We need a pallet shuttle for deep-lane stores: a low carrier that leaves the stacker crane, runs along the rack's rails under a pallet, lifts it and brings it back. We sell through dealers who install and service stores for food and drinks firms. Plan on 200 a year. Parts and assembly have to stay under 15,000 euros, or the dealers can't earn on it.

The rack is fixed. The rails' webs are 950 mm apart, each with a 50 mm running flange at its foot. The pallets stand on ledges that turn outward from the webs, 190 mm above the running surface. Pallets are 1,200 x 1,200 mm, up to 1,500 kg, with 50 mm between them. Pass under them with at least 15 mm to spare, lift them at least 15 mm clear, and take no more than 2.5 s for the stroke. Lanes go 45 m deep. We want 1.2 m/s loaded and 1.5 m/s empty. Between crane and rack there's a 40 mm gap to cross. The crane has 1,450 mm of length for the shuttle, can carry 350 kg of it, and accelerates sideways at up to 1 m/s2 with the loaded shuttle aboard.

No trailing cable. While parked, the shuttle gets up to 400 V DC at 15 A from the crane, plus 24 V to wake a flat one. Full recharge within 20 s, please, and enough on board for two return trips in case the crane is called away. Some stores run at -20 °C. It must stop if the radio drops out, and by hand from either end. A fitter must be able to make it electrically dead from outside within ten minutes. If it fails in a lane, we have to be able to set the pallet down and pull the shuttle out. Dealers should be able to swap the travel drive on site with hand tools, without taking the frame apart.

**Design reasoning**

## What the rack leaves us

The two 15 mm clearances need at least 30 mm of stroke. I take 40 mm: the treads stand 171.5 mm above the rail when down and 211.5 mm when up, so they pass 18.5 mm under the ledges and lift 21.5 mm over them. Everything else has to live under a deck that sinks that low.

The deck is 1,100 mm long, so it lifts one 1,200 mm pallet and leaves the next alone. The fixed hoods at its ends are only 165 mm high and pass 25 mm under any pallet. I estimate 300 kg for the shuttle, so 1,800 kg or 17.7 kN loaded. The crane's 350 kg allows a frame of plain steel, which is the cheap choice.

## Eight wheels for a 40 mm gap

Four wheels would carry 4.4 kN each, and one axle would always drop into the gap. Eight wheels carry 2.2 kN each. They stand 231 and 439 mm from the middle, so the gap takes only one axle at a time. I size each wheel for 4.4 kN, as if only half of them touched.

Each axle runs in two 6206 bearings 62 mm apart, with the wheel's middle 65.5 mm outside the outer one. That bearing sees 4.4 x 127.5 / 62 = 9.0 kN, against a static rating of about 11 kN. The 30 mm journal sees 4.4 kN x 65.5 mm = 288 Nm, or 109 MPa; even doubled by the notch at its shoulder, that is about half of what tempered 42CrMo4 endures in rotation. Moulded polyurethane tyres run on steel rims.

Four 60 mm rollers guide the shuttle between the webs, 946 mm over their faces. Sideways acceleration on the crane puts 1,800 N on two of them, whose 6202 bearings bear about 3.7 kN each.

## One motor, every wheel pulling

Accelerating at 0.5 m/s2 takes 900 N, and rolling at an assumed 2% takes 353 N. At a 70 mm radius that is 88 Nm. A 2 kW servo gives 6.4 Nm x 15 x 0.91 = 87 Nm continuously and is limited to 170 Nm at its peak. Acceleration lasts under 3 s; steady running needs 25 Nm.

Driving one axle alone would need a friction of 1,253 / 4,415 = 0.28, and both its wheels cross the gap together. So all eight wheels pull. A cross shaft drives one inner wheel on each side, and 08B chains join the rest. A side chain passes a quarter of the torque: 21.75 Nm / 38.6 mm = 560 N, or 1,100 N at the peak. More motors would each bring an inverter, which would add to the price. Acetal shoes tension the chains.

## Lifting on four screws

The payload and an estimated 64 kg of moving deck weigh 15.3 kN. An eccentric with a 20 mm throw would need 307 Nm at mid-stroke. Screws of 5 mm lead need 15,300 x 0.005 / 2π = 12 Nm before losses, so a small 12:1 worm head does it. Its 2.4 Nm servo gives 2.4 x 12 x 0.67 x 2π / 0.005 = 24 kN.

Four 25 x 5 ball screws carry 3.8 kN each on double-row angular contact bearings. One flat 06B chain turns them together. Two millimetres beyond the stroke, each nut meets a buffer inside its own jack, so the thrust of a stall does not load the frame.

The nuts carry two 70 x 40 x 4 box beams. If a pallet puts a beam's whole 7.4 kN at the middle of its 670 mm span, that is 1,230 Nm and about 130 MPa. If half of it bears on each end instead, 195 mm outside the jacks, the beam is weakest over the jack, where 40 mm holes leave 4.2 cm3: 720 Nm gives about 170 MPa, against 235. The treads' middle lies 37 mm outside that of the beams, so two ties are welded between them to stop them rolling.

## Keeping side loads off the screws

Nuts bolted hard to the beams would bend their spindles with every error in level. The beams therefore lie on rubber pads and can tilt and shift slightly. Four 20 mm chromed posts take the side load in self-aligning bearings: 1,564 N / 4 = 391 N each, 53 mm below the post's root when raised, which gives under 30 MPa.

## A frame of cut plate

A welded frame would need its axle bores machined after welding, on a piece over a metre long. I bolt it up instead: two 10 mm S355 side walls, four bent 6 mm cross members and a 5 mm floor. Each wall gets its four housing bores in one set-up, so the axles lie level.

The wheels stand 110 mm outside the jacks and roll the walls inward. If one middle member takes a 4.4 kN wheel alone, that is 484 Nm. Its weakest section, 70 mm high with a 28 mm cable hole, has 3.2 cm3: about 150 MPa, against 235.

The cross members alone set the width, and slots in the floor give 1.5 mm of float each way. At 200 a year, laser, brake, lathe and mill make nearly everything. The tyres repay a mould at 1,600 a year, and the rubber pads need only a simple die.

## Charging in twenty seconds

A 1 kWh lithium pack would have to take about five times its capacity per hour, and such packs do not accept that below freezing. Six capacitor modules of 13 F in series give 2.17 F. Between 400 and 280 V they yield 88 kJ, or 24 Wh, and 15 A replaces that in 2.17 x 120 / 15 = 17 s.

Four sprung contacts face down through the floor: plus, minus, pilot and earth. No cable trails, and the pilot's 24 V wakes a flat shuttle. Blocking diodes keep plus and minus dead off the dock.

## Stopping, opening and recovery

A stop button at either end, or loss of radio, opens the main contactor and both safe-torque-off inputs, and the brakes fall in. A key in one end slot isolates the store and puts 50 ohm across each half. From 200 to 30 V takes 50 x 4.33 x ln(200/30) = 411 s, just under 7 minutes; a lamp for each half then goes out.

Each end has a towing eye and a socket for a 24 V battery that releases a brake. A braking module lets the pallet sink at an estimated 3 mm/s.

## Cables under a moving deck

Power runs along one side and most signals along the other, through grommets in the cross members and over bridges above the cross shaft. Only an earth strap goes to the lift frame. Motors, inverters, bearings, chains and sensors are catalogue parts that dealers can order; the ball screws are bought with their ends machined.

## Assembly and service

Walls, members and floor come first, then axle cartridges and jacks built on the bench. The drives, chains, wheels and electrics follow, then lift frame, hoods and deck.

Eight M5 screws release the deck from above. The travel gearbox hangs on a plate whose notch opens upward. With two coupling half shells and four bolts out, gearmotor and cross shaft lift out together.

## Check against the brief

- **Rails and clearances:** met; 946 mm between webs 950 mm apart, 18.5 mm under and 21.5 mm over the ledges.
- **Pallet size:** met; the deck is 1,100 mm long.
- **Payload:** met by calculation for an evenly placed load; 24 kN of lift against 15.3 kN. Off-centre loads, and fatigue at the holes of beams and cross members, must be worked out before release.
- **Stroke time:** 1.9 s at full speed; met on a full store if each ramp stays under 0.5 s. Near 280 V, speed in proportion to voltage would make it 2.7 s, so the motor needs a winding that reaches 3,000 rpm there; to be tested.
- **Speed:** met on a full store; 3,070 rpm gives 1.5 m/s empty, and 1.2 m/s loaded lies within it. Near 280 V the motor has less voltage to turn on: in proportion, 1.05 m/s. It too must be wound for 280 V, and both speeds are to be tested there.
- **Gap:** one axle at a time by geometry; ride to be tested.
- **Crane length:** met, 1,306 mm over the screw heads.
- **Mass:** 300 kg estimated; to be weighed.
- **Sideways acceleration:** met by calculation for rollers and posts; the tipping load of a high pallet is to be tested.
- **Recharge:** met, 17 s from 280 V; a store run flat takes 2.17 x 400 / 15 = 58 s.
- **Two 45 m trips:** about 20 of 24 Wh, an estimate to be tested. Capacitors lose about a fifth as they age, which leaves 19 Wh, so they must be changed before that.
- **-20 °C:** to be tested, above all tyres, pads and grease.
- **Radio loss and hand stops:** provided; stopping distance to be tested.
- **Electrically dead:** met for the store; each half is under 30 V, and the store under 60 V, the usual limit for safe touch, in 7 minutes, but the key is at one end only, so the other end must get one too. How fast the inverters' own capacitors discharge is to be tested.
- **Recovery:** not met deep in a lane, since someone must reach an end slot with a battery. Before release it needs sockets that a plug can find blind, and a low carriage, run in from the crane at extra cost to the dealers, that plugs in the battery, hooks the towing eye and hauls the shuttle to the lane's mouth. The crane's 1,450 mm can't hold both, so once the carriage is taken away a fitter with a battery winches the shuttle aboard; lowering and towing are then to be tested.
- **Drive swap:** met; with the deck off, eight screws and bolts free the drive, about 18 kg, and the frame stays together.
- **200 a year:** the processes chosen suit it; assembly hours and capacity are still to be worked out.
- **15,000 euros:** not costed, which must be done before release; single travel and lift motors, cut plate and catalogue chains serve it.

The weak spot I can't leave as it is is the lift chain. Its pull is only 12.2 Nm / 25.9 mm = 470 N before losses, but there is no catch behind it: if it breaks, the raised deck can drop 42 mm onto its buffers. Before release each jack must get a sprung pawl that drops into its sprocket's teeth when the chain goes slack. A pallet caught like that stays up and is towed out with the shuttle; the catch is to be tested under full load. The model still lacks these pawls, as well as the second key, the recovery carriage and the sockets that a plug can find blind. The travel chains also pass wall and wheels by only about 2 mm, so the dealers must keep them tensioned.

design.py (build123d, millimetres) builds the pieces and their assembly, and ends with product, the parts list, where each made piece names the folder of its shop programs. Its other words: bodies: what moves as one, the first standing still; joins: how the copies of a body hold; joints: a tree, each at 0 in the pose drawn; flexible: thin and springy; stops: copies that meet at the end of a range; couples: gears, screws, belts and cables; rolls: how it runs on the floor; springs: their two ends; cables: drawn only; order: each copy with the way it comes from, and how far; show: about six seconds of the product at work; along: threaded on before the wire is fixed; carries: the load of its use; yearly: how many are made in a year; spec: the ratings, loads, sizes and flows of such a product; drives: what moves each axis; tools: tool points with their payload; unit: two parts of one bought reducer or screw. Part 1 of 4:

FILE: design.py
"""Rail-guided pallet channel shuttle: eight wheels, a deck on four ball screws, a 400 V capacitor store. 1,500 kg payload."""
import math
from collections import namedtuple

from build123d import *


# ---------------------------------------------------------------- outside
DECK_L, DECK_W, DECK_TOP, DECK_T = 1100, 930, 208, 4  # the deck stands raised
SKIRT_Z, APRON_Z = 60, 158
ARCH_W, ARCH_TOP = 146, 185
CUTOUT_W, CUTOUT_TOP_W, CUTOUT_H = 142, 108, 21
SKIRT_SLOT_X, SKIRT_SLOT_W, SKIRT_SLOT_H = 521, 8, 22
TREAD_L, TREAD_W, TREAD_T, TREAD_Y = 1084, 154, 2, 380
LOZENGE_L, LOZENGE_W, LOZENGE_H = 26, 3, 1.5  # embossed, where tread plate has them rolled in
LOZENGE_PITCH, LOZENGE_COLUMNS, LOZENGE_ROWS = 45, 23, 3
DECK_SCREW_COLUMNS, DECK_SCREW_ROOM = (-9, -2, 3, 10), 14  # the deck's screws lie sunk between the lozenges
NOSE_X, HOOD_BACK, HOOD_Z, HOOD_TOP, HOOD_T, HOOD_R, HOOD_BLEND = 650, 553, 35, 165, 3, 35, 2.5
OPENING_W, OPENING_TOP_W, OPENING_TOP, OPENING_R = 744, 598, 108, 25
WINDOW_L, WINDOW_Z, WINDOW_H = 51, 54, 27
NOTCH_W, NOTCH_TOP, NOTCH_ANGLE = 18, 68, 23
PEEP_X, PEEP_D = 578, 18
END_W, END_TOP_W, END_Z, END_TOP, END_RECESS_W = 726, 618, 19, 82, 516
END_SCREW_YS, END_SCREW_Z = (-329, -266, 266, 329), 42
CORNER_T, CORNER_BACK, CORNER_Y = 8, 552, 366

# ---------------------------------------------------------------- running gear
WHEEL_D, RIM_D, WHEEL_W = 140, 124, 35
INNER_X, OUTER_X = 231, 439
AXLE_Z, PAIR_X = WHEEL_D / 2, (INNER_X + OUTER_X) / 2
DISC_D, DISC_T, DISC_PCD = 52, 6, 32
HUB_AT, DISH_AT, FACE_AT = 33, 56, 75  # along an axle, outward from the side wall
HUB_D, ROW_GAP = 62, 19  # of wheels and their sprockets, and from one row of teeth to the other
RIM_GROOVE_INS, RIM_GROOVE_W, RIM_GROOVE_H = (8, 23), 4, 2  # key the tyre to its rim sideways
RIM_KNURL = 0.4  # depth of a straight knurl across the rim, which keys the tyre against turning; it is bonded as well
SHAFT_D, SEAT_D, LOCK_D, LOCK_L, LOCK_PCD = 30, 45, 55, 20, 42.5  # keyless locking assembly 30 x 55
BEARING_D, BEARING_W, LAND_D, BALL_D, BALL_PCD, END_FLOAT = 62, 16, 40, 9.5, 46, 0.2  # 6206
HOUSING_L, HOUSING_D, SPIGOT_D, SHOULDER_D = 78, 76, 72, 56
FLANGE_D, FLANGE_T, FLANGE_FLATS, FLANGE_BOLT = 112, 12, 88, 34
FIT = 0.03  # clearance of spigots and seats, off the shaft
AXLE_JOURNAL, RING_SEAT = SHAFT_D + 0.012, BEARING_D + 0.015  # m5 and H7: the turning ring is tight, the standing one slides
CIRCLIP_D, CIRCLIP_T, CIRCLIP_GROOVE_W = 28.6, 1.5, 1.6  # DIN 471, 30 x 1.5
COUPLING_Y, COUPLING_L, COUPLING_D, COUPLING_HUB_L, COUPLING_NECK_D, COUPLING_NECK_L = 275, 90, 65, 35, 48, 28  # jaw coupling, size 28
CAP_L, CAP_GAP, CAP_SEAT, CAP_SCREW_Y, SET_SCREW_IN = 30, 1, 8, 23.5, 15  # its half shell
ROLLER_X, ROLLER_Y, ROLLER_Z, ROLLER_D, ROLLER_W = 579, 443, 60, 60, 20
POST_D, POST_SEAT = 15, 11  # bore and width of a 6202, in rollers and idlers
POST_SPIGOT = 12  # of a roller post, in its corner plate
MOTOR_X, MOTOR_Y, MOTOR_Z, MOTOR_PCD, GEARBOX_L, OUTPUT_D = 347, 160, 102, 80, 110, 45
SHOE_R, SHOE_L, SHOE_CROWN, SHOE_BACK, SHOE_SCREW_X, SLEEVE_D = 60, 64, 11.5, 9.5, 12, 12
SHOE_X, SHOE_T, SHOE_Z, SHOE_SETTING = 98, 18, 34, (32, 74)  # two shoes rise under a side chain, and take up 26 mm of it
PAIR_SHOE_T, PAIR_SHOE_Z, PAIR_SETTING = 38, 108.5, (79, 110)  # one shoe sinks onto a pair chain, and takes up 21 mm
NUT_PLATE_W, NUT_PLATE_T = 20, 6
GUARD_L, GUARD_Z, GUARD_TOP, GUARD_T, GUARD_GAP, GUARD_SCREW_X, GUARD_SCREW_Z = 356, 72, 121, 3, 30, 165, 88

# ---------------------------------------------------------------- frame
FLOOR_Z, FLOOR_T, FLOOR_W, LIP_W, LIP_TOP = 17, 5, 800, 690, 54
LEDGE_L, LEDGE_Y, TONGUE_W, TONGUE_Y = 300, 448, 40, 458
BASE_Z = FLOOR_Z + FLOOR_T
WALL_IN, WALL_T, WALL_TOP, WALL_NOSE_X, WALL_NOSE_TOP = 385, 10, 150, 615, 70
WALL_OUT = WALL_IN + WALL_T
# The cross members alone set the frame's width: the floor holds the near wall on two dowels, and the far wall only lengthwise, on one.
WALL_DOWEL_X, WALL_DOWEL_D, WALL_DOWEL_L, DOWEL_SLOT_W, WIDTH_FLOAT = 530, 6, 16, 6.2, 1.5
# The wheels stand outside the jacks and roll each wall inward: a member's flange bears on it at the top, and both screws hold it low down.
MEMBER_T, MEMBER_R, MEMBER_TOP, MEMBER_LEG, MEMBER_SCREW_IN, MEMBER_SCREW_ZS = 6, 8, 118, 42, 26, (40, 65)
END_X, MIDDLE_X = 540, 172  # outer faces of the cross members
END_FOOT_W, MIDDLE_FOOT_W, FOOT_SCREW_OUT = 590, 370, 20
CHAIN_WAY_Y, CHAIN_WAY_W, CHAIN_WAY_TOP = 250, 110, 48
LANE_Y, LANE_Z, MOTOR_LANE_Y, GROMMET_D = 288, 93, -240, 28
PLATE_T, PLATE_Z, PLATE_TOP, PLATE_SCREW_ZS = 15, 48, 148, (62, 102)
PLATE_NOTCH_W, PLATE_KEEL_Z, PLATE_KEEL_L = OUTPUT_D + 7, 25, 20  # the motor plate passes under the cross shaft, clear of the gearbox's turning output wherever the drive is set
SHIM_T, SHIM_TAB = 1, 10  # the plate is that much short of the gap between its members
PLATE_END = END_X - MEMBER_T - SHIM_T
LUG_L, LUG_W, LUG_T, LUG_SCREW, LUG_Y, LUG_X = 25, 20, 12, 15, 397, 604
SHELF_T, SHELF_TOP, SHELF_X, SHELF_W, SHELF_TAB_YS, SHELF_TAB_W, SHELF_SCREW_Z = 4, 80, 640, 610, (-240, -90, 90, 240), 80, 60
BRIDGE_Y, STORE_BRIDGE_Y, BRIDGE_TOP, BRIDGE_L, BRIDGE_W, BRIDGE_STEM, BRIDGE_SCREW_ZS = 264, 75, 112, 30, 84, 14, (58, 74)
EYE_Y, EYE_Z, EYE_SLEEVE_L, EYE_NOTCH_X, EYE_NOTCH_W = 140, 96, 50, 594, 18  # a towing eye stands right behind each end slot

# ---------------------------------------------------------------- lift
STROKE, OVERTRAVEL, LEAD = 40, 2, 5
JACK_X, JACK_Y = PAIR_X, 343
BEAM_L, BEAM_W, BEAM_H, BEAM_T, BEAM_R = 1060, 70, 40, 4, 8
BEAM_Z = DECK_TOP - DECK_T - BEAM_H
TIE_L, TIE_W, TIE_T, TIE_R = 2 * JACK_Y - BEAM_W, 30, 3, 6
TIE_X = (BEAM_L - TIE_W) / 2
RIB_L, RIB_T, RIB_H, RIB_LEAD = TIE_L - 6, 12, 20, 12
SPINDLE_D, JOURNAL_D, SPINDLE_WAY = 25, 17, 28  # ball screw 25 x 5
NUT_D, NUT_L, NUT_FLANGE_D, NUT_FLANGE_T, NUT_FLATS, NUT_PCD = 40, 33, 62, 10, 48, 51  # DIN 69051
NUT_SEAT_L, NUT_SEAT_W, NUT_SEAT_T, NUT_SEAT_HOLE = 96, 54, 8, 38
# The beams lie on rubber pads, free to tilt and shift by a millimetre round two shoulder screws: the nuts take thrust only, and share it evenly.
PAD_D, PAD_T, PAD_HOLE, PIN_D, PIN_WAY, PIN_PCD = 80, 6, 42, 10, 12, 72
BUFFER_D, BUFFER_T = 44, 4
STOP_D, STOP_T, STOP_BUFFER_T, STOP_PCD, STOP_WAY = 34, 5, 3, 13, 40  # the disc on top of each spindle
SPANNER_PIN_D, SPANNER_PCD = 4, 24  # a face spanner in the disc holds the spindle, and sets the jack's height
THRUST_D, THRUST_W = 40, 17.5  # 3203
BLOCK_L, BLOCK_FRONT, BLOCK_H, BLOCK_HOLE, BLOCK_SCREW_X, BLOCK_DOWEL_X = 90, 35, 23, 34, 34, 17
RETAINER_D, RETAINER_T, RETAINER_PCD = 68, 3, 55
# Each nut ends on a buffer either way, so a stall stays inside the jacks: beams, posts and end members take none of it.
# The upper buffer turns with the spindle and brakes it: the peak torque gives 1 kN in each jack, or 4 kN if one meets its stop alone.
PAD_Z = BEAM_Z - PAD_T
NUT_Z = PAD_Z - NUT_SEAT_T
SPINDLE_TOP, BLOCK_TOP = NUT_Z + OVERTRAVEL + STOP_BUFFER_T, NUT_Z - STROKE - OVERTRAVEL - NUT_L - BUFFER_T - RETAINER_T
# Each post hangs from a faced seat, and slides in a self-aligning bearing, which takes up the angle of the bent end member.
GUIDE_X, GUIDE_D, GUIDE_W, GUIDE_FRONT, GUIDE_H, GUIDE_HOLE, GUIDE_SCREW_Y = 503, 20, 50, 23, 18, 31, 17
BUSH_D, BUSH_W, BUSH_BALL_D, BUSH_BALL_W = 35, 12, 29, 16  # the sizes of ISO 12240-1, series E, bore 20
GUIDE_PLAY, GUIDE_GAP, BUSH_TIGHT = 0.12, 2, 0.035
POST_SEAT_W, POST_SEAT_T, POST_FLATS, POST_FLATS_L = 44, 4, 17, 8
POST_TOP = BEAM_Z - POST_SEAT_T
GUIDE_Z = POST_TOP - STROKE - OVERTRAVEL - GUIDE_GAP - GUIDE_H
FLAG_D, FLAG_H, FLAG_GAP = 30, 10, 13  # the head of a guide post, which the lift switches see; the gap keeps the block out of the upper one's field
FLAG_TOP = GUIDE_Z - FLAG_GAP
LIFT_CHAIN_Z = 30.5  # underside of the teeth
PINION_X, PINION_Y, PINION_SHAFT, WORM_Z, WORM_SPIGOT, WORM_PCD = -100, -200, 18, 52, 60, 85
BRACKET_T, BRACKET_R, BRACKET_W, BRACKET_SCREW_Y, BRACKET_SCREW_ZS = 6, 8, 120, 45, (82, 102)
IDLER_X, IDLER_Y, WRAP_IDLER, RETURN_IDLER = 280, 311, (-35, -259), (-JACK_X, 140)
TENSIONER_X, TENSIONER_Y, TENSIONER_SETTING = -340.5, 235, (-350, -305)  # open from above; it takes up 43 mm of chain
STRIP_L, STRIP_W, STRIP_T, STRIP_RAMP, STRIP_SCREW_PITCH, STRIP_SHIFT = 320, 28, 4, 30, 130, -100
STRIP_ASIDE = 6.5  # the chain runs that far to one side of a strip's middle, and the screws lie as far to the other

# ---------------------------------------------------------------- electrics
STORE_Y, STORE_L, STORE_W, STORE_TOP, STORE_T, STORE_FLANGE = 68, 316, 405, 153, 3, 24
MODULE_L, MODULE_W, MODULE_H, MODULE_PITCH, MODULE_COUNT, MODULE_SCREW_X, TERMINAL_X = 300, 66, 100, 67, 6, 110, 130
STORE_CABLE_Z, STORE_GROMMET_D, STORE_GROMMET_PITCH, TERMINAL_H, FUSE_TAG_T = 133, 16, 20, 14, 1.5
CONTACT_X, CONTACT_Y, CONTACT_PITCH, CONTACT_D, CONTACT_Z, CONTACT_HEAD, CONTACT_STEM, CONTACT_TRAVEL = -265, 65, 60, 20, 4, 30, 8, 6
CONTACT_SHOE_D, CONTACT_SHOE_H, CONTACT_RAMP_H, CONTACT_RAMP, CONTACT_WAY = 48, 10, 7, 20, 60
CONTACT_BLOCK_L, CONTACT_BLOCK_W, CONTACT_BLOCK_H, CONTACT_ROOM, CONTACT_SCREW_Y = 276, 70, 38, 30, 129
SPRING_D, SPRING_WIRE, SPRING_FREE = 17, 1.4, 26
SPRING_L = BASE_Z + CONTACT_ROOM - CONTACT_Z - CONTACT_HEAD
EARTH_AT, STRAP_X = (-250, 235), -60
CONTROL_X, CONTROL_RAIL_L, POWER_X, POWER_PITCH, POWER_RAIL_L, INVERTER_X = -450, 520, -292, 45, 186, 465
DUMP_X, DUMP_Y = 80, -335
BOARD_X, BOARD_Y, BOARD_L, BOARD_W, BOARD_T, BOARD_INSET, STANDOFF_H = 589, -85, 76, 130, 1.6, 5, 30  # the boards stand above the end slots
SOCKETS = {"trunk": (-27, 35), "rail left": (-27, 2), "side": (-27, -20), "rail right": (-27, -42),
           "pallet": (19, 43), "laser": (19, 17), "lift": (19, -13), "lane": (19, -41)}
RAIL_SENSOR_Y, RAIL_SENSOR_Z, PROBE_L = 444, 6, 50
SWITCH_X, SWITCH_UP_Z, SWITCH_DOWN_Z = GUIDE_X + FLAG_D / 2 + 2, FLAG_TOP - FLAG_H / 2, FLAG_TOP - FLAG_H / 2 - STROKE
BUTTON_X, BUTTON_Y, BUTTON_D, BUTTON_L, BUTTON_IN = 610, 179, 24, 12, 2  # a stop button's head lies in each end slot, behind the nose, which guards it
BUTTON_Z, BUTTON_WAY_Y, BUTTON_WAY_Z = (END_TOP + OPENING_TOP) / 2, 204, 100
KEY_X, KEY_Y, ROD_Z, ROD_W, ROD_IN, ROD_WAY = 616, 235, 94, 8, 10, 14  # a square rod from the key switch turns the isolator
# Each distance sensor is aimed on a pivot and a slot in either leg of its bracket; the lane sensor looks up at the next pallet.
AIM_L, AIM_H, AIM_FOOT, AIM_T, AIM_SCREW_X, AIM_SCREW_Y, AIM_SCREW_Z, AIM_SLOT, LANE_TILT = 44, 26, 24, 2, 12, -15, 16, 5, 10
CLIP_SPOTS, CLIP_EAR, CLIP_T = ((150, 129), (400, 129), (525, 105)), 14, 2
PLUG_H, EAR_L, EAR_T, TERMINAL_T, RAIL_T = 8, 12, 4, 1, 1

# ---------------------------------------------------------------- standards
PITCH = {3: 0.5, 4: 0.7, 5: 0.8, 6: 1, 8: 1.25, 10: 1.5, 12: 1.75}
CLEAR = {3: 3.4, 4: 4.5, 5: 5.5, 6: 6.6, 8: 9, 10: 11, 12: 13.5}
COARSE = {5: 6.6, 6: 7, 8: 10, 10: 12}  # where bent or rolled pieces must find their place
CORE = {3: 2.5, 4: 3.3, 5: 4.2, 6: 5, 8: 6.8, 10: 8.5, 12: 10.2}
CAP_HEADS = {3: (5.5, 2.5), 4: (7, 3), 5: (8.5, 4), 6: (10, 5), 8: (13, 6), 10: (16, 8), 12: (18, 10)}  # ISO 4762: head, key
BUTTON_HEADS = {5: (9.5, 2.75, 3), 6: (10.5, 3.3, 4), 8: (14, 4.4, 5)}  # ISO 7380: head, height, key
SUNK_HEAD = 2.24  # ISO 10642, times the thread
WASHER_T, PLATE_WASHER_T, LOCK_WASHER_T, THICK_WASHER_T = {5: 1.2, 6: 1.6, 8: 2, 10: 2, 12: 3}, 1.6, 0.6, 4
CLINCH_HOLE = 6.4  # self-clinching nut M5
DOWEL_D, DOWEL_L, DOWEL_FIT = 8, 20, 0.02  # ISO 2338 m6: reamed that much under where it is tight, and over where it slides
Key = namedtuple("Key", "w h length shaft_depth hub_depth")  # DIN 6885 A
WHEEL_KEY, SPROCKET_KEY, SHAFT_KEY = Key(14, 9, 45, 5.5, 3.8), Key(14, 9, 22, 5.5, 3.8), Key(8, 7, 80, 4, 3.3)
COUPLING_KEY, JACK_KEY, PINION_KEY = Key(8, 7, 32, 4, 3.3), Key(5, 5, 14, 3, 2.3), Key(6, 6, 14, 3.5, 2.8)
Chain = namedtuple("Chain", "pitch roller inner outer plate pin over_pins clip teeth tip tooth_w")  # ISO 606, with its sprockets
TRAVEL_CHAIN = Chain(12.7, 8.51, 7.75, 14.5, 11.8, 4.45, 17, 0, 19, 82, 7.2)  # 08B-1, riveted endless: it has no connecting link
LIFT_CHAIN = Chain(9.525, 6.35, 5.72, 11, 8.2, 3.28, 13.5, 3.3, 17, 55.4, 5.3)  # 06B-1; the clip of its connecting link lies on top
Sprocket = namedtuple("Sprocket", "chain bore hub length key")
WHEEL_SPROCKET = Sprocket(TRAVEL_CHAIN, SEAT_D, HUB_D, ROW_GAP + TRAVEL_CHAIN.tooth_w, WHEEL_KEY)
JACK_SPROCKET = Sprocket(LIFT_CHAIN, JOURNAL_D, 30, BLOCK_TOP - THRUST_W - LIFT_CHAIN_Z, JACK_KEY)
LIFT_PINION = Sprocket(LIFT_CHAIN, PINION_SHAFT, 30, 16, PINION_KEY)
COLLAR_AT = HUB_AT - WHEEL_SPROCKET.length

X, Y, Z = Vector(1, 0, 0), Vector(0, 1, 0), Vector(0, 0, 1)
BOTH = (-1, 1)
STANDING, HANGING = (Align.CENTER, Align.CENTER, Align.MIN), (Align.CENTER, Align.CENTER, Align.MAX)
ENDS = (Rot(0, 0, 180), Location())  # the two halves of the shuttle are alike, turned about the middle


def at(x, y, z, up=Z, toward=None):
    """A place whose own Z points along up, and its X along toward."""
    return Location(Plane((x, y, z), x_dir=toward or (Y if abs(up.X) > 0.5 else X), z_dir=up))


def circle_of(pcd, count, start=0):
    angles = [math.radians(start + 360 * k / count) for k in range(count)]
    return [(pcd / 2 * math.cos(a), pcd / 2 * math.sin(a)) for a in angles]


def square_of(x, y):
    return [(i * x, j * y) for i in BOTH for j in BOTH]


def pitch_radius(chain):
    return chain.pitch / 2 / math.sin(math.pi / chain.teeth)


TRAVEL_R, LIFT_R = pitch_radius(TRAVEL_CHAIN), pitch_radius(LIFT_CHAIN)


# ---------------------------------------------------------------- bought boxes: size, ears for screws, plugs on top
Unit = namedtuple("Unit", "size ears plugs")
BUTTONS = ("Near stop button", "Stop button")  # a black latching stop beside the key, and the red emergency stop at the other end
POWER_UNITS = ("Fused isolator", "Main contactor", "Charge diodes", "Charge contactor")
POWER_Y = POWER_PITCH * (len(POWER_UNITS) - 1) / 2 - KEY_Y
UNITS = {
    "Travel inverter": Unit((110, 200, 72), square_of(40, 106), {"link": (10, -76), "motor": (-5, 20), "encoder": (-5, -20), "link out": (10, 80), "bus": (-40, 80), "stop": (-15, 80), "release": (-15, -80)}),
    "Lift inverter": Unit((110, 150, 72), square_of(40, 81), {"link": (10, -55), "bus out": (-40, -55), "stop out": (-15, -55), "encoder": (-5, -15), "motor": (12, 15), "braking": (20, 55),
                                                              "bus": (-40, 55), "stop": (-15, 55)}),
    "Braking module": Unit((70, 60, 40), [(0, -36), (0, 36)], {"in": (0, -15)}),
    "Radio": Unit((90, 45, 70), None, {"bus": (-12, 10), "aerial": (-24, 0)}),
    "Converter": Unit((90, 50, 70), None, {"in": (30, 0), "pilot": (30, 16), "out": (0, 10)}),
    "Controller": Unit((90, 140, 70), None, {"supply": (0, -45), "radio": (-12, -55), "near board": (-36, -55), "charge": (36, -50), "safety": (-36, 55), "monitor": (-24, 55), "far board": (0, 55), "inverters": (12, 55)}),
    "Capacitor monitor": Unit((90, 45, 70), None, {"bus": (-24, 0), "store": (30, 0), "permit": (4, 0), "contactor": (16, -12)}),
    "Safety relay": Unit((90, 45, 70), None, {"bus": (-36, 0), "button": (24, 10), "inverters": (36, 10), "contactor": (36, -12), "release": (-20, 10),
                                              "near button": (-12, -12), "permit": (4, -12)}),
    "Charge contactor": Unit((90, 45, 70), None, {"plus": (-12, 14), "minus": (-24, 14), "out plus": (-12, -2), "out minus": (-24, -2), "coil": (-37, 8)}),
    "Charge diodes": Unit((90, 45, 70), None, {"plus": (-12, 4), "minus": (-24, 4), "out plus": (-4, -10), "out minus": (8, -10), "sense": (-36, -8)}),
    "Fused isolator": Unit((90, 45, 70), None, {"plus": (39, 14), "upper middle": (32, 4), "lower middle": (24, 14), "minus": (17, 4), "charge plus": (-4, -12), "charge minus": (8, -12),
                                                "out plus": (-4, 12), "out minus": (8, 12), "converter": (-16, 12), "lamp": (-16, -12), "upper resistor": (24, -12), "lower resistor": (36, -12)}),
    "Main contactor": Unit((90, 45, 70), None, {"plus": (-4, 8), "minus": (8, 8), "out": (-22, -8), "coil": (-36, 8)}),
    "Dump resistor": Unit((130, 60, 30), square_of(71, 20), {"in": (-50, 0)}),
    "Range finder": Unit((62, 50, 26), [], {"out": (-16, 0)}),
    "Lane sensor": Unit((40, 22, 20), [], {"out": (-10, 0)}),
    "Pallet sensor": Unit((40, 22, 24), [(-26, 0), (26, 0)], {"out": (12, 0)}),
    "Side sensor": Unit((40, 20, 24), [(-26, 0), (26, 0)], {"out": (10, 0)}),
    "Aerial": Unit((36, 36, 22), [(-24, 0), (24, 0)], {"in": (-8, 0)}),
    **dict.fromkeys(BUTTONS, Unit((40, 26, 28), [(0, -19), (0, 19)], {"out": (-8, 0)})),
    "Key switch": Unit((40, 36, 28), [(0, -24), (0, 24)], {"lamp": (-8, 0)}),
    "Release socket": Unit((36, 24, 28), [(0, -18), (0, 18)], {"out": (-10, 0)}),
}


def on_bracket(name, x, y, tilt):
    """The places of a sensor and of its bracket; it tilts about the front screw in its side."""
    _, width, height = UNITS[name].size
    brackets = [end * Pos(x, y - width / 2, SHELF_TOP) for end in ENDS]
    return [bracket * Pos(AIM_SCREW_X, 0, AIM_SCREW_Z) * Rot(0, -tilt, 0) * Pos(-AIM_SCREW_X, width / 2, -height / 2) for bracket in brackets], brackets


def side_holes(name):
    _, width, height = UNITS[name].size
    return [(s * AIM_SCREW_X, -width / 2, height / 2) for s in BOTH]


AIMED = {"Range finder": on_bracket("Range finder", 607, 62, 0), "Lane sensor": on_bracket("Lane sensor", 615, -190, LANE_TILT)}
PLACES = {
    "Travel inverter": [Pos(INVERTER_X, -150, BASE_Z)],
    "Lift inverter": [Pos(INVERTER_X, 55, BASE_Z)],
    "Braking module": [Pos(485, 235, BASE_Z)],
    "Radio": [Pos(CONTROL_X, -205, BASE_Z)],
    "Converter": [Pos(CONTROL_X, -157, BASE_Z)],
    "Controller": [Pos(CONTROL_X, -55, BASE_Z)],
    "Capacitor monitor": [Pos(CONTROL_X, STORE_Y, BASE_Z)],
    "Safety relay": [Pos(CONTROL_X, 125, BASE_Z)],
    **{name: [Pos(POWER_X, k * POWER_PITCH - KEY_Y, BASE_Z)] for k, name in enumerate(POWER_UNITS)},
    "Dump resistor": [Pos(s * DUMP_X, DUMP_Y, BASE_Z) for s in BOTH],
    **{name: sensors for name, (sensors, _) in AIMED.items()},
    "Sensor bracket": [bracket for _, brackets in AIMED.values() for bracket in brackets],
    "Pallet sensor": [end * Pos(PEEP_X + 8, 0, SHELF_TOP) for end in ENDS],
    "Side sensor": [end * Pos(30 * s, -438, BASE_Z) for end, s in zip(ENDS, BOTH)],
    "Aerial": [ENDS[0] * Pos(608, 285, SHELF_TOP)],
    **{name: [end * Pos(BUTTON_X, BUTTON_Y, SHELF_TOP)] for name, end in zip(BUTTONS, ENDS)},
    "Key switch": [ENDS[0] * Pos(KEY_X, KEY_Y, SHELF_TOP)],
    "Release socket": [end * Pos(622, -260, SHELF_TOP) for end in ENDS],
}
SHELF_UNITS = ("Pallet sensor", "Aerial", *BUTTONS, "Key switch", "Release socket")
FLOOR_UNITS = ("Travel inverter", "Lift inverter", "Braking module", "Dump resistor", "Side sensor")
CONTROL_UNITS = ("Radio", "Converter", "Controller", "Capacitor monitor", "Safety relay")
AIM_FOOT_SCREWS = [bracket * Pos(s * AIM_SCREW_X, AIM_SCREW_Y, AIM_T) for bracket in PLACES["Sensor bracket"] for s in BOTH]
ROD_ENDS = (UNITS["Key switch"].size[0] / 2 - KEY_X - ROD_IN, POWER_X - UNITS["Fused isolator"].size[0] / 2 + ROD_IN)


def ear_places(names):
    """Where the screws of these units stand, on top of their ears."""
    return [place * Pos(x, y, EAR_T) for name in names for place in PLACES[name] for x, y in UNITS[name].ears]


def plan(places):
    return [(p.position.X, p.position.Y) for p in places]


# ---------------------------------------------------------------- hole patterns
# kind: "clear", "tap", "fine tap", "ream" and "sunk" go through; "blind tap" and "blind ream" end in the drill's point.
Holes = namedtuple("Holes", "kind d depth into points")
AXLE_XS = (-OUTER_X, -INNER_X, INNER_X, OUTER_X)
JACKS = square_of(JACK_X, JACK_Y)
IDLERS = [WRAP_IDLER, (IDLER_X, -IDLER_Y), (IDLER_X, IDLER_Y), (-IDLER_X, IDLER_Y), RETURN_IDLER, (TENSIONER_X, TENSIONER_Y)]
LONG_SPANS = [Location((JACK_X + LIFT_R, 0, BASE_Z), 90), Location((-JACK_X - LIFT_R, STRIP_SHIFT, BASE_Z), 90), Pos(0, IDLER_Y - LIFT_R, BASE_Z)]
STRIPS = [span * Pos(0, STRIP_ASIDE) for span in LONG_SPANS]
STRIP_SCREWS = [(k * STRIP_SCREW_PITCH, STRIP_ASIDE) for k in (-1, 0, 1)]
MODULE_YS = [STORE_Y + MODULE_PITCH * (k - (MODULE_COUNT - 1) / 2) for k in range(MODULE_COUNT)]
CONTACT_YS = [CONTACT_PITCH * k / 2 for k in (-3, -1, 1, 3)]  # plus, minus, pilot, earth
BLOCK_SCREWS = [(CONTACT_X, CONTACT_Y + s * CONTACT_SCREW_Y) for s in BOTH]
BLOCK_Z = BLOCK_TOP - BLOCK_H / 2
BLOCK_SCREW_XS = (-BLOCK_SCREW_X, 0, BLOCK_SCREW_X)
WALL_MIDDLE = WALL_IN + WALL_T / 2
WALL_FLOOR_XS, WALL_NOSE_XS = (-495, -JACK_X, -50, 50, JACK_X, 495), (568, 602)
END_FOOT_YS, MIDDLE_FOOT_YS = (-250, -100, 100, 250), (-140, 0, 140)
CORNER_SCREW_AT = (590, 325)
LUG_SPOTS = ((NOSE_X - HOOD_T - LUG_SCREW, LUG_Y), (LUG_X, DECK_W / 2 - HOOD_T - LUG_SCREW))
FLOOR_SCREWS = [(x, s * WALL_MIDDLE) for s in BOTH for x in WALL_FLOOR_XS] + square_of(*CORNER_SCREW_AT)
FOOT_SCREWS = [(s * (x + FOOT_SCREW_OUT), y) for s in BOTH for x, ys in ((END_X, END_FOOT_YS), (MIDDLE_X, MIDDLE_FOOT_YS)) for y in ys]
NOSE_SCREWS = [spot for x in WALL_NOSE_XS for spot in square_of(x, WALL_MIDDLE)]
MODULE_SCREWS = [(s * MODULE_SCREW_X, y) for y in MODULE_YS for s in BOTH]
CONTROL_RAIL_YS, POWER_RAIL_YS = (-245, 35, 245), (-75, 75)
RAIL_SCREWS = [(CONTROL_X, y) for y in CONTROL_RAIL_YS] + [(POWER_X, POWER_Y + y) for y in POWER_RAIL_YS]
COVER_SCREWS = square_of(STORE_L / 2 + 15, 160)
BOARD_SCREWS = square_of(BOARD_L / 2 - BOARD_INSET, BOARD_W / 2 - BOARD_INSET)
STORE_CABLE_YS = (MODULE_YS[0] - STORE_Y, -STORE_GROMMET_PITCH, 0, STORE_GROMMET_PITCH, MODULE_YS[-1] - STORE_Y)
GUIDE_SCREW_YS = (-GUIDE_SCREW_Y, GUIDE_SCREW_Y)
PLATE_Y = MOTOR_Y + PLATE_T / 2
RETAINER_SCREWS = circle_of(RETAINER_PCD, 3, -90)
DISC_SCREWS, LOCK_SCREWS = circle_of(DISC_PCD, 3, 60), circle_of(LOCK_PCD, 6, 20)
MOTOR_SCREWS, WORM_SCREWS = (circle_of(pcd, 4, 45) for pcd in (MOTOR_PCD, WORM_PCD))
NUT_SCREWS, SEAT_SCREWS, STOP_SCREWS = circle_of(PIN_PCD, 2), circle_of(NUT_PCD, 4, 45), circle_of(STOP_PCD, 2)
CAP_SCREWS = [(CAP_SEAT, s * CAP_SCREW_Y) for s in BOTH]
DECK_SCREWS = [(LOZENGE_PITCH * (column - 1 / 4), TREAD_Y - LOZENGE_PITCH * 3 / 4) for column in DECK_SCREW_COLUMNS]
WALL_DOWELS = [(WALL_DOWEL_X, -WALL_MIDDLE), (-WALL_DOWEL_X, -WALL_MIDDLE), (WALL_DOWEL_X, WALL_MIDDLE)]  # in a hole, a slot along and a slot across
EARTH_SCREWS = [EARTH_AT, (STRAP_X, JACK_Y)]
# Slots, as the two ends of their middle lines
SHOE_SLOTS = [[(s * x + t * SHOE_SCREW_X, WALL_IN, z) for z in setting] for x, setting in ((SHOE_X, SHOE_SETTING), (PAIR_X, PAIR_SETTING)) for s in BOTH for t in BOTH]

WALL_FACE_HOLES = [
    Holes("tap", 8, WALL_T, Y, [(x + dx, WALL_IN, AXLE_Z + dz) for x in AXLE_XS for dx, dz in square_of(FLANGE_BOLT, FLANGE_BOLT)]),
    Holes("tap", 10, WALL_T, Y, [(s * (x - MEMBER_SCREW_IN), WALL_IN, z) for s in BOTH for x in (MIDDLE_X, END_X) for z in MEMBER_SCREW_ZS]),
    Holes("clear", CLEAR[10], WALL_T, Y, [(s * JACK_X + dx, WALL_IN, BLOCK_Z) for s in BOTH for dx in BLOCK_SCREW_XS]),
    Holes("ream", DOWEL_D + DOWEL_FIT, WALL_T, Y, [(s * JACK_X + t * BLOCK_DOWEL_X, WALL_IN, BLOCK_Z) for s in BOTH for t in BOTH]),
    Holes("tap", 6, WALL_T, Y, [(s * GUARD_SCREW_X, WALL_IN, GUARD_SCREW_Z) for s in BOTH]),
    Holes("tap", 4, WALL_T, Y, [(s * x, WALL_IN, z + CLIP_EAR) for s in BOTH for x, z in CLIP_SPOTS])]
WALL_EDGE_HOLES = [Holes("blind tap", 6, 15, Z, [(x, WALL_MIDDLE, BASE_Z) for x in WALL_FLOOR_XS] + [(s * x, WALL_MIDDLE, BASE_Z + CORNER_T) for s in BOTH for x in WALL_NOSE_XS]),
                   Holes("blind ream", WALL_DOWEL_D - DOWEL_FIT, WALL_DOWEL_L - FLOOR_T + 1, Z, [(s * WALL_DOWEL_X, WALL_MIDDLE, BASE_Z) for s in BOTH])]
MEMBER_SCREW_HOLES = {x: [Holes("clear", CLEAR[10], MEMBER_T, -s * Y, [(x - MEMBER_SCREW_IN, s * WALL_IN, z) for z in MEMBER_SCREW_ZS]) for s in BOTH]
                      for x in (MIDDLE_X, END_X)}  # close to the bends, so drilled after bending
END_MEMBER_HOLES = [
    *MEMBER_SCREW_HOLES[END_X],
    Holes("tap", 5, MEMBER_T, Z, [(END_X + FOOT_SCREW_OUT, y, BASE_Z) for y in END_FOOT_YS]),
    Holes("tap", 5, MEMBER_T, X, [(END_X - MEMBER_T, y, SHELF_SCREW_Z) for y in SHELF_TAB_YS]),
    Holes("fine tap", 12, MEMBER_T, -X, [(END_X, JACK_Y, SWITCH_UP_Z), (END_X, -JACK_Y, SWITCH_DOWN_Z)])]
MIDDLE_MEMBER_HOLES = [*MEMBER_SCREW_HOLES[MIDDLE_X], Holes("tap", 5, MEMBER_T, Z, [(MIDDLE_X + FOOT_SCREW_OUT, y, BASE_Z) for y in MIDDLE_FOOT_YS])]
FLOOR_HOLES = [
    Holes("tap", 4, FLOOR_T, -Z, [(x, y, BASE_Z) for x, y in plan(ear_places(FLOOR_UNITS) + [strip * Pos(x, y) for strip in STRIPS for x, y in STRIP_SCREWS])]),
    Holes("clear", WALL_DOWEL_D + 0.1, FLOOR_T, -Z, [(*WALL_DOWELS[0], BASE_Z)]),
    Holes("tap", 5, FLOOR_T, -Z, [(x, y, BASE_Z) for x, y in RAIL_SCREWS + EARTH_SCREWS + BLOCK_SCREWS]),
    Holes("fine tap", 12, FLOOR_T, -Z, [(x, y, BASE_Z) for x, y in square_of(JACK_X, RAIL_SENSOR_Y)]),
    *(Holes("tap", 5, FLOOR_T, -s * X, [(s * (NOSE_X - HOOD_T), y, END_SCREW_Z) for y in END_SCREW_YS]) for s in BOTH)]
CORNER_HOLES = [
    Holes("ream", POST_SPIGOT, CORNER_T, -Z, [(ROLLER_X, ROLLER_Y, CORNER_T)]),
    Holes("tap", 6, CORNER_T, -Z, [(*CORNER_SCREW_AT, CORNER_T)]),
    Holes("clear", CLEAR[6], CORNER_T, -Z, [(x, y, CORNER_T) for x, y in (*LUG_SPOTS, *((x, WALL_MIDDLE) for x in WALL_NOSE_XS))])]
LUG_HOLES = [Holes("tap", 6, LUG_T, -Z, [(0, 0, LUG_T)])]
MOTOR_PLATE_HOLES = [
    Holes("blind tap", 8, 18, X, [(MIDDLE_X, PLATE_Y, z) for z in PLATE_SCREW_ZS]),
    Holes("blind tap", 8, 18, -X, [(PLATE_END, PLATE_Y, z) for z in PLATE_SCREW_ZS])]
BRACKET_HOLES = [
    Holes("sunk", 6, BRACKET_T, Z, [(x, y, -BRACKET_T) for x, y in WORM_SCREWS]),
    Holes("tap", 6, BRACKET_T, X, [(MEMBER_T - MIDDLE_X - PINION_X, s * BRACKET_SCREW_Y, z - WORM_Z) for s in BOTH for z in BRACKET_SCREW_ZS])]
BRIDGE_HOLES = [Holes("tap", 6, BRACKET_T, X, [(MIDDLE_X, 0, z) for z in BRIDGE_SCREW_ZS])]
NUT_PLATE_HOLES = [Holes("tap", 6, NUT_PLATE_T, -Z, [(s * SHOE_SCREW_X, 0, NUT_PLATE_T) for s in BOTH])]
SHOE_HOLES = {t: [Holes("clear", SLEEVE_D + 0.2, t, -Z, [(s * SHOE_SCREW_X, 0, t) for s in BOTH])] for t in (SHOE_T, PAIR_SHOE_T)}
STRIP_HOLES = [Holes("sunk", 4, STRIP_T, -Z, [(x, y, STRIP_T) for x, y in STRIP_SCREWS])]
SHELF_HOLES = [
    Holes("tap", 4, SHELF_T, -Z, sorted({(round(abs(x), 3), round(y if x > 0 else -y, 3), SHELF_TOP) for x, y in plan(ear_places(SHELF_UNITS) + AIM_FOOT_SCREWS)})),
    Holes("tap", 3, SHELF_T, -Z, [(BOARD_X + x, BOARD_Y + y, SHELF_TOP) for x, y in BOARD_SCREWS])]
TRAY_HOLES = [Holes("clear", CLINCH_HOLE, STORE_T, -Z, [(x, y, STORE_TOP) for x, y in COVER_SCREWS])]
BEAM_FLOOR_HOLES = [
    Holes("clear", PIN_WAY, BEAM_T, Z, [(s * JACK_X + x, y, 0) for s in BOTH for x, y in NUT_SCREWS] + [(s * GUIDE_X, 0, 0) for s in BOTH]),
    Holes("clear", STOP_WAY, BEAM_T, Z, [(s * JACK_X, 0, 0) for s in BOTH]),
    Holes("tap", 5, BEAM_T, Z, [(STRAP_X, 0, 0)])]
BEAM_TOP_HOLES = [  # ways for the screws inside and their driver
    Holes("clear", 18, BEAM_T, -Z, [(s * JACK_X + x, y, BEAM_H) for s in BOTH for x, y in NUT_SCREWS]),
    Holes("clear", 22, BEAM_T, -Z, [(s * GUIDE_X, 0, BEAM_H) for s in BOTH]),
    Holes("clear", STOP_WAY, BEAM_T, -Z, [(s * JACK_X, 0, BEAM_H) for s in BOTH]),
    Holes("tap", 5, BEAM_T, -Z, [(x, y - JACK_Y, BEAM_H) for x, y in DECK_SCREWS])]
NUT_SEAT_HOLES = [Holes("tap", d, NUT_SEAT_T, -Z, [(x, y, NUT_SEAT_T) for x, y in points]) for d, points in ((6, SEAT_SCREWS), (8, NUT_SCREWS))]
STOP_HOLES = [Holes("sunk", 5, STOP_T, -Z, [(x, y, STOP_T) for x, y in STOP_SCREWS]),
              Holes("clear", SPANNER_PIN_D, STOP_T, -Z, [(x, y, STOP_T) for x, y in circle_of(SPANNER_PCD, 2, 90)])]
BLOCK_BACK = WALL_IN - JACK_Y
BLOCK_TOP_HOLES = [Holes("blind tap", 5, 10, -Z, [(x, y, 0) for x, y in RETAINER_SCREWS])]
BLOCK_BACK_HOLES = [
    Holes("blind tap", 10, 12, -Y, [(x, BLOCK_BACK, -BLOCK_H / 2) for x in BLOCK_SCREW_XS]),
    Holes("blind ream", DOWEL_D - DOWEL_FIT, DOWEL_L / 2, -Y, [(s * BLOCK_DOWEL_X, BLOCK_BACK, -BLOCK_H / 2) for s in BOTH])]
GUIDE_BACK = END_X - MEMBER_T - GUIDE_X
GUIDE_HOLES = [Holes("blind tap", 8, 13, -X, [(GUIDE_BACK, y, GUIDE_H / 2) for y in GUIDE_SCREW_YS])]
HOUSING_HOLES = [Holes("clear", CLEAR[8], FLANGE_T, -Z, [(x, y, -WALL_T) for x, y in square_of(FLANGE_BOLT, FLANGE_BOLT)])]
AXLE_END, AXLE_TAIL = DISH_AT - 0.5, 0.5 - HOUSING_L
AXLE_FACE_HOLES = [Holes("blind tap", 6, 14, -Z, [(x, y, AXLE_END) for x, y in DISC_SCREWS])]
AXLE_TAIL_HOLE = Holes("blind tap", 12, 25, Z, [(0, 0, AXLE_TAIL)])
DISC_HOLES = [Holes("sunk", 6, DISC_T, -Z, [(x, y, DISC_T) for x, y in DISC_SCREWS])]
GUIDE_POST_L = POST_TOP - FLAG_TOP
GUIDE_POST_HOLE = Holes("blind tap", 10, 18, -Z, [(0, 0, GUIDE_POST_L)])
CONTACT_L = BASE_Z + CONTACT_BLOCK_H - CONTACT_Z
CONTACT_HOLE = Holes("blind tap", 5, 10, -Z, [(0, 0, CONTACT_L)])
CONTACT_BLOCK_HOLES = [Holes("clear", CLEAR[5], CONTACT_BLOCK_H, Z, [(0, s * CONTACT_SCREW_Y, 0) for s in BOTH]),
                       Holes("clear", CONTACT_STEM + 0.2, CONTACT_BLOCK_H - CONTACT_ROOM, Z, [(0, y, CONTACT_ROOM) for y in CONTACT_YS])]


# ---------------------------------------------------------------- features that many pieces share
def pilot(holes):
    """Diameter and full depth of the drill that goes before a blind tap or reamer."""
    return (CORE[holes.d], holes.depth + 3 * PITCH[holes.d]) if holes.kind == "blind tap" else (round(holes.d - 0.2, 1), holes.depth + 0.5)


def drill(patterns):
    """Cuts hole patterns into the piece that is being built."""
    for holes in patterns:
        with Locations(*(at(*point, up=holes.into) for point in holes.points)):
            Cylinder((CLEAR[holes.d] if holes.kind == "sunk" else holes.d) / 2, holes.depth, align=STANDING, mode=Mode.SUBTRACT)
            if holes.kind == "sunk":
                Cone(SUNK_HEAD * holes.d / 2, 0, SUNK_HEAD * holes.d / 2, align=STANDING, mode=Mode.SUBTRACT)
            if holes.kind.startswith("blind"):
                d, depth = pilot(holes)
                Cylinder(d / 2, depth, align=STANDING, mode=Mode.SUBTRACT)
                with Locations((0, 0, depth)):
                    Cone(d / 2, 0, 0.3 * d, align=STANDING, mode=Mode.SUBTRACT)


def pierce(d, depth, into, points):
    drill([Holes("clear", d, depth, into, points)])


def slot_through(width, depth, slots):
    """Cuts slots along Y."""
    for a, b in ((Vector(a), Vector(b)) for a, b in slots):
        with BuildSketch() as shape:
            SlotCenterToCenter((b - a).length, width)
        extrude(Plane((a + b) / 2, x_dir=b - a, z_dir=Y) * shape.face(), amount=depth, mode=Mode.SUBTRACT)


def outline(points, plane=Plane.XY):
    """A polygon on a plane; a third number rounds that corner."""
    with BuildSketch() as shape:
        with BuildLine():
            Polyline(*(p[:2] for p in points), close=True)
        make_face()
        for x, y, *radius in points:
            if radius:
                fillet(shape.vertices().sort_by_distance((x, y, 0))[0], radius[0])
    face = shape.face()
    return plane * (face if face.normal_at().Z > 0 else -face)


def mirrored(points):
    """The right half of an outline, and its image on the left."""
    return points + [(-x, *rest) for x, *rest in reversed(points)]


def turn(profile):
    """Revolves (radius, height) points about Z."""
    revolve(outline(profile, Plane.XZ), Axis.Z)


def fold(corner, out, up, width, leg, t, radius=None):
    """A bend and its flange. corner: the middle of the sharp outside corner; out: the way the sheet ran; up: the way the flange runs."""
    r = radius or t
    with BuildSketch() as section:
        with BuildLine():
            CenterArc((-r - t, r + t), r + t, -90, 90)
            Polyline((0, r + t), (0, leg), (-t, leg), (-t, r + t))
            CenterArc((-r - t, r + t), r, -90, 90)
            Line((-r - t, t), (-r - t, 0))
        make_face()
    extrude(Plane(corner, x_dir=out, z_dir=out.cross(up)) * section.face(), amount=width / 2, both=True)


def key_outline(key, plane):
    with BuildSketch() as shape:
        SlotOverall(key.length, key.w)
    return plane * shape.face()


def key_seat(key, shaft, middle):
    """Where a key lies in a shaft along Z: on its +X side."""
    return Plane((shaft / 2 - key.shaft_depth, 0, middle), x_dir=Z, z_dir=X)


def shaft_keyway(key, shaft, middle):
    extrude(key_outline(key, key_seat(key, shaft, middle)), amount=key.h, mode=Mode.SUBTRACT)


def hub_keyway(key, bore):
    Box(bore / 2 + key.hub_depth, key.w, 200, align=(Align.MIN, Align.CENTER, Align.CENTER), mode=Mode.SUBTRACT)


def hex_socket(across, top, depth):
    extrude(outline(circle_of(across / math.cos(math.pi / 6), 6), Plane.XY.offset(top)), amount=-depth, mode=Mode.SUBTRACT)


def ring_profile(bore, outside, z0, z1, edge=0.5):
    r0, r1 = bore / 2, outside / 2
    return [(r0 + edge, z0), (r1 - edge, z0), (r1, z0 + edge), (r1, z1 - edge), (r1 - edge, z1), (r0 + edge, z1), (r0, z1 - edge), (r0, z0 + edge)]


# ---------------------------------------------------------------- deck
def make_deck():
    bend = 2 * DECK_T
    with BuildPart() as deck:
        with Locations((0, 0, DECK_TOP)):
            Box(DECK_L - 2 * bend, DECK_W - 2 * bend, DECK_T, align=HANGING)
        for s in BOTH:
            fold((0, s * DECK_W / 2, DECK_TOP), s * Y, -Z, DECK_L - 2 * bend, DECK_TOP - SKIRT_Z, DECK_T)
            fold((s * DECK_L / 2, 0, DECK_TOP), s * X, -Z, DECK_W - 2 * bend, DECK_TOP - APRON_Z, DECK_T)
            # skirts and aprons run on past the bends and close the corners to a seam
            with Locations((0, s * (DECK_W - DECK_T) / 2, DECK_TOP - bend)):
                Box(DECK_L, DECK_T, DECK_TOP - bend - SKIRT_Z, align=HANGING)
            with Locations((s * (DECK_L - DECK_T) / 2, 0, DECK_TOP - bend)):
                Box(DECK_T, DECK_W - 2 * DECK_T - 2, DECK_TOP - bend - APRON_Z, align=HANGING)
        with BuildSketch(Plane.XZ) as openings:
            with Locations(*((x, 0) for x in AXLE_XS)):
                SlotOverall(2 * ARCH_TOP, ARCH_W, rotation=90)
            with Locations(*((s * SKIRT_SLOT_X, SKIRT_Z) for s in BOTH)):
                SlotOverall(2 * SKIRT_SLOT_H, SKIRT_SLOT_W, rotation=90)
            add(outline(mirrored([(CUTOUT_W / 2, SKIRT_Z), (CUTOUT_TOP_W / 2, SKIRT_Z + CUTOUT_H, 4)])))
        for s in BOTH:
            extrude(Pos(0, s * DECK_W / 2, 0) * openings.sketch, amount=DECK_T, dir=-s * Y, mode=Mode.SUBTRACT)
        pierce(COARSE[5], DECK_T, -Z, [(s * x, s * y, DECK_TOP) for s in BOTH for x, y in DECK_SCREWS])
    return deck.part


def lozenges():
    """Middle and slant of every rib of the chequer pattern."""
    half = LOZENGE_PITCH / 2
    grid = [(LOZENGE_PITCH * (i - (LOZENGE_COLUMNS - 1) / 2), LOZENGE_PITCH * (j - (LOZENGE_ROWS - 1) / 2)) for i in range(LOZENGE_COLUMNS) for j in range(LOZENGE_ROWS)]
    return [(x + s * half / 2, y + s * half / 2, 45 * s) for s in BOTH for x, y in grid]


def make_tread_strip():
    with BuildPart() as lozenge:
        with BuildSketch():
            SlotOverall(LOZENGE_L + 2 * LOZENGE_H, LOZENGE_W + 2 * LOZENGE_H)
        extrude(amount=LOZENGE_H, taper=45)
    with BuildPart() as strip:
        Box(TREAD_L, TREAD_W, TREAD_T, align=STANDING)
        with Locations(*(Location((x, y, TREAD_T), slant) for x, y, slant in lozenges())):
            add(lozenge.part)
        with Locations(*(Location((x, y, 0), slant) for x, y, slant in lozenges())):
            add(lozenge.part, mode=Mode.SUBTRACT)
        pierce(DECK_SCREW_ROOM, TREAD_T, Z, [(x, y - TREAD_Y, 0) for x, y in DECK_SCREWS])
    return strip.part

def make_deck_rib():
    """Stiffens the sheet; its ends lead the deck in between the beams."""
    top, end = DECK_TOP - DECK_T, RIB_L / 2
    with BuildPart() as rib:
        half = [(end - RIB_LEAD, top - RIB_H, 4), (end, top - RIB_H + RIB_LEAD, 4), (end, top)]
        extrude(outline(mirrored(half), Plane.YZ), amount=RIB_T / 2, both=True)
    return rib.part


def box_section(length, width, wall, radius):
    with BuildSketch() as section:
        RectangleRounded(width, BEAM_H, radius)
        RectangleRounded(width - 2 * wall, BEAM_H - 2 * wall, radius - wall, mode=Mode.SUBTRACT)
    extrude(Pos(0, 0, BEAM_H / 2) * (Plane.YZ * section.face()), amount=length / 2, both=True)


def make_lift_beam():
    with BuildPart() as beam:
        box_section(BEAM_L, BEAM_W, BEAM_T, BEAM_R)
        drill(BEAM_FLOOR_HOLES + BEAM_TOP_HOLES)
    return beam.part


def make_lift_tie():
    """Welded between the beams, so that the load on the treads cannot roll them."""
    with BuildPart() as tie:
        box_section(TIE_L, TIE_W, TIE_T, TIE_R)
    return tie.part


def make_post_seat(thickness=POST_SEAT_T):
    """Welded under a beam; both seats of a beam are then faced in one set-up, so that its posts stand parallel."""
    with BuildPart() as seat:
        with BuildSketch():
            RectangleRounded(POST_SEAT_W, POST_SEAT_W, 4)
            Circle(PIN_WAY / 2, mode=Mode.SUBTRACT)
        extrude(amount=thickness)
    return seat.part


# ---------------------------------------------------------------- hoods
def hood_plan(inset, z):
    x, y, r = NOSE_X - inset, DECK_W / 2 - inset, HOOD_R - inset
    return outline([(HOOD_BACK, -y), (x, -y, r), (x, y, r), (HOOD_BACK, y)], Plane.XY.offset(z))


def make_hood_wall():
    spread = math.tan(NOTCH_W / 2 / (HOOD_R - HOOD_T / 2))
    with BuildPart() as wall:
        extrude(hood_plan(0, HOOD_Z), amount=HOOD_TOP - HOOD_T - HOOD_Z)
        extrude(hood_plan(HOOD_T, HOOD_Z), amount=HOOD_TOP, mode=Mode.SUBTRACT)
        opening = mirrored([(OPENING_W / 2, HOOD_Z), (OPENING_TOP_W / 2, OPENING_TOP, OPENING_R)])
        extrude(outline(opening, Plane.YZ.offset(NOSE_X)), amount=-HOOD_T, mode=Mode.SUBTRACT)
        front, top = HOOD_BACK + WINDOW_L, WINDOW_Z + WINDOW_H
        window = [(HOOD_BACK, WINDOW_Z), (front, WINDOW_Z, 2), (front, top, 2), (HOOD_BACK, top)]
        extrude(outline(window, Plane.XZ), amount=DECK_W, both=True, mode=Mode.SUBTRACT)
        # a round-topped notch in each corner: cut in the flat, so its sides point to the corner's axis
        for s in BOTH:
            outward = X.rotate(Axis.Z, s * NOTCH_ANGLE)
            corner = Plane((NOSE_X - HOOD_R, s * (DECK_W / 2 - HOOD_R), NOTCH_TOP - NOTCH_W / 2), x_dir=Z.cross(outward), z_dir=outward)
            for reach in (HOOD_R - 6, HOOD_R + 3):
                half = reach * spread
                with BuildSketch(corner.offset(reach)):
                    with BuildLine():
                        ThreePointArc((half, 0), (0, NOTCH_W / 2), (-half, 0))
                        Polyline((-half, 0), (-half, -HOOD_Z), (half, -HOOD_Z), (half, 0))
                    make_face()
            loft(ruled=True, mode=Mode.SUBTRACT)
    return wall.part


def make_hood_top():
    with BuildPart() as top:
        extrude(hood_plan(0, HOOD_TOP - HOOD_T), amount=HOOD_T)
        fillet([edge for edge in top.edges().group_by(Axis.Z)[-1] if edge.center().X > HOOD_BACK + 1], HOOD_BLEND)
        pierce(PEEP_D, HOOD_T, -Z, [(PEEP_X, 0, HOOD_TOP)])
    return top.part


def make_hood_lug():
    with BuildPart() as lug:
        back = LUG_SCREW - LUG_L
        extrude(outline([(back, -LUG_W / 2, 3), (LUG_SCREW, -LUG_W / 2), (LUG_SCREW, LUG_W / 2), (back, LUG_W / 2, 3)]), amount=LUG_T)
        drill(LUG_HOLES)
    return lug.part


def make_end_plate():
    half = [(END_RECESS_W / 2, END_Z + 2), (END_RECESS_W / 2 + 4, END_Z), (END_W / 2, END_Z, 1), (END_W / 2, END_Z + 4), (END_TOP_W / 2, END_TOP, 6)]
    with BuildPart() as plate:
        extrude(outline(mirrored(half), Plane.YZ.offset(NOSE_X)), amount=-HOOD_T)
        pierce(CLEAR[5], HOOD_T, -X, [(NOSE_X, y, END_SCREW_Z) for y in END_SCREW_YS])
    return plate.part


def make_corner_plate():
    side, root, step = DECK_W / 2, CORNER_SCREW_AT[1] - 20, NOSE_X - 16
    with BuildPart() as plate:
        extrude(outline([(CORNER_BACK, root, 4), (step, root, 4), (step, CORNER_Y, 4), (NOSE_X, CORNER_Y, 2), (NOSE_X, side, HOOD_R + 3), (CORNER_BACK, side, 2)]), amount=CORNER_T)
        drill(CORNER_HOLES)
    return plate.part


# ---------------------------------------------------------------- frame
def make_side_wall():
    step, nose = CORNER_BACK - 2, BASE_Z + CORNER_T
    half = [(step, BASE_Z, 2), (step, nose), (WALL_NOSE_X, nose, 2), (WALL_NOSE_X, WALL_NOSE_TOP, 15), (END_X, WALL_NOSE_TOP, 10), (END_X, WALL_TOP, 10)]
    with BuildPart() as wall:
        extrude(outline(mirrored(half), Plane.XZ.offset(-WALL_OUT)), amount=WALL_T)
        pierce(SPIGOT_D, WALL_T, Y, [(x, WALL_IN, AXLE_Z) for x in AXLE_XS])
        slot_through(CLEAR[6], WALL_T, SHOE_SLOTS)
        drill(WALL_FACE_HOLES + WALL_EDGE_HOLES)
    return wall.part


def cross_member(face_x, edge, foot_w):
    """An upright web whose half outline ends with edge, a flange to each side wall and a foot on the floor."""
    bend, height = MEMBER_R + MEMBER_T, MEMBER_TOP - BASE_Z - 2
    extrude(outline(mirrored([(foot_w / 2, BASE_Z + bend), *edge]), Plane.YZ.offset(face_x)), amount=-MEMBER_T)
    fold((face_x - MEMBER_T, 0, BASE_Z), -Z, X, foot_w, MEMBER_LEG, MEMBER_T, MEMBER_R)
    for s in BOTH:
        fold((face_x, s * WALL_IN, MEMBER_TOP - height / 2), s * Y, -X, height, MEMBER_LEG, MEMBER_T, MEMBER_R)
    pierce(GROMMET_D, MEMBER_T, -X, [(face_x, s * LANE_Y, LANE_Z) for s in BOTH])
    pierce(COARSE[8], MEMBER_T, -X, [(face_x, PLATE_Y, z) for z in PLATE_SCREW_ZS])


def make_end_member():
    side, foot, low = WALL_IN - MEMBER_R - MEMBER_T, END_FOOT_W / 2, BASE_Z + 2
    relief = [(foot, BASE_Z + 20, 2), (foot + 6, BASE_Z + 20, 2), (foot + 6, low)]
    edge = [*relief, (side, low), (side, WALL_TOP, 5)]
    with BuildPart() as member:
        cross_member(END_X, edge, END_FOOT_W)
        pierce(CLEAR[8], MEMBER_T, -X, [(END_X, s * JACK_Y + y, GUIDE_Z + GUIDE_H / 2) for s in BOTH for y in GUIDE_SCREW_YS])
        pierce(CLEAR[12], MEMBER_T, -X, [(END_X, EYE_Y, EYE_Z)])
        pierce(GROMMET_D, MEMBER_T, -X, [(END_X, BUTTON_WAY_Y, BUTTON_WAY_Z)])
        pierce(ROD_WAY, MEMBER_T, -X, [(END_X, KEY_Y, ROD_Z)])
        drill(END_MEMBER_HOLES)
    return member.part


def make_middle_member():
    side, foot, way, low = WALL_IN - MEMBER_R - MEMBER_T, MIDDLE_FOOT_W / 2, CHAIN_WAY_Y + CHAIN_WAY_W / 2, BASE_Z + 2
    edge = [(foot, CHAIN_WAY_TOP, 6), (way, CHAIN_WAY_TOP, 6), (way, low), (side, low), (side, MEMBER_TOP)]
    with BuildPart() as member:
        cross_member(MIDDLE_X, edge, MIDDLE_FOOT_W)
        pierce(GROMMET_D, MEMBER_T, -X, [(MIDDLE_X, MOTOR_LANE_Y, LANE_Z)])
        pierce(CLEAR[6], MEMBER_T, -X, [(MIDDLE_X, s * BRACKET_SCREW_Y - PINION_Y, z) for s in BOTH for z in BRACKET_SCREW_ZS])
        pierce(CLEAR[6], MEMBER_T, -X, [(MIDDLE_X, y, z) for y in (-BRIDGE_Y, STORE_BRIDGE_Y, BRIDGE_Y) for z in BRIDGE_SCREW_ZS])
        drill(MIDDLE_MEMBER_HOLES)
    return member.part
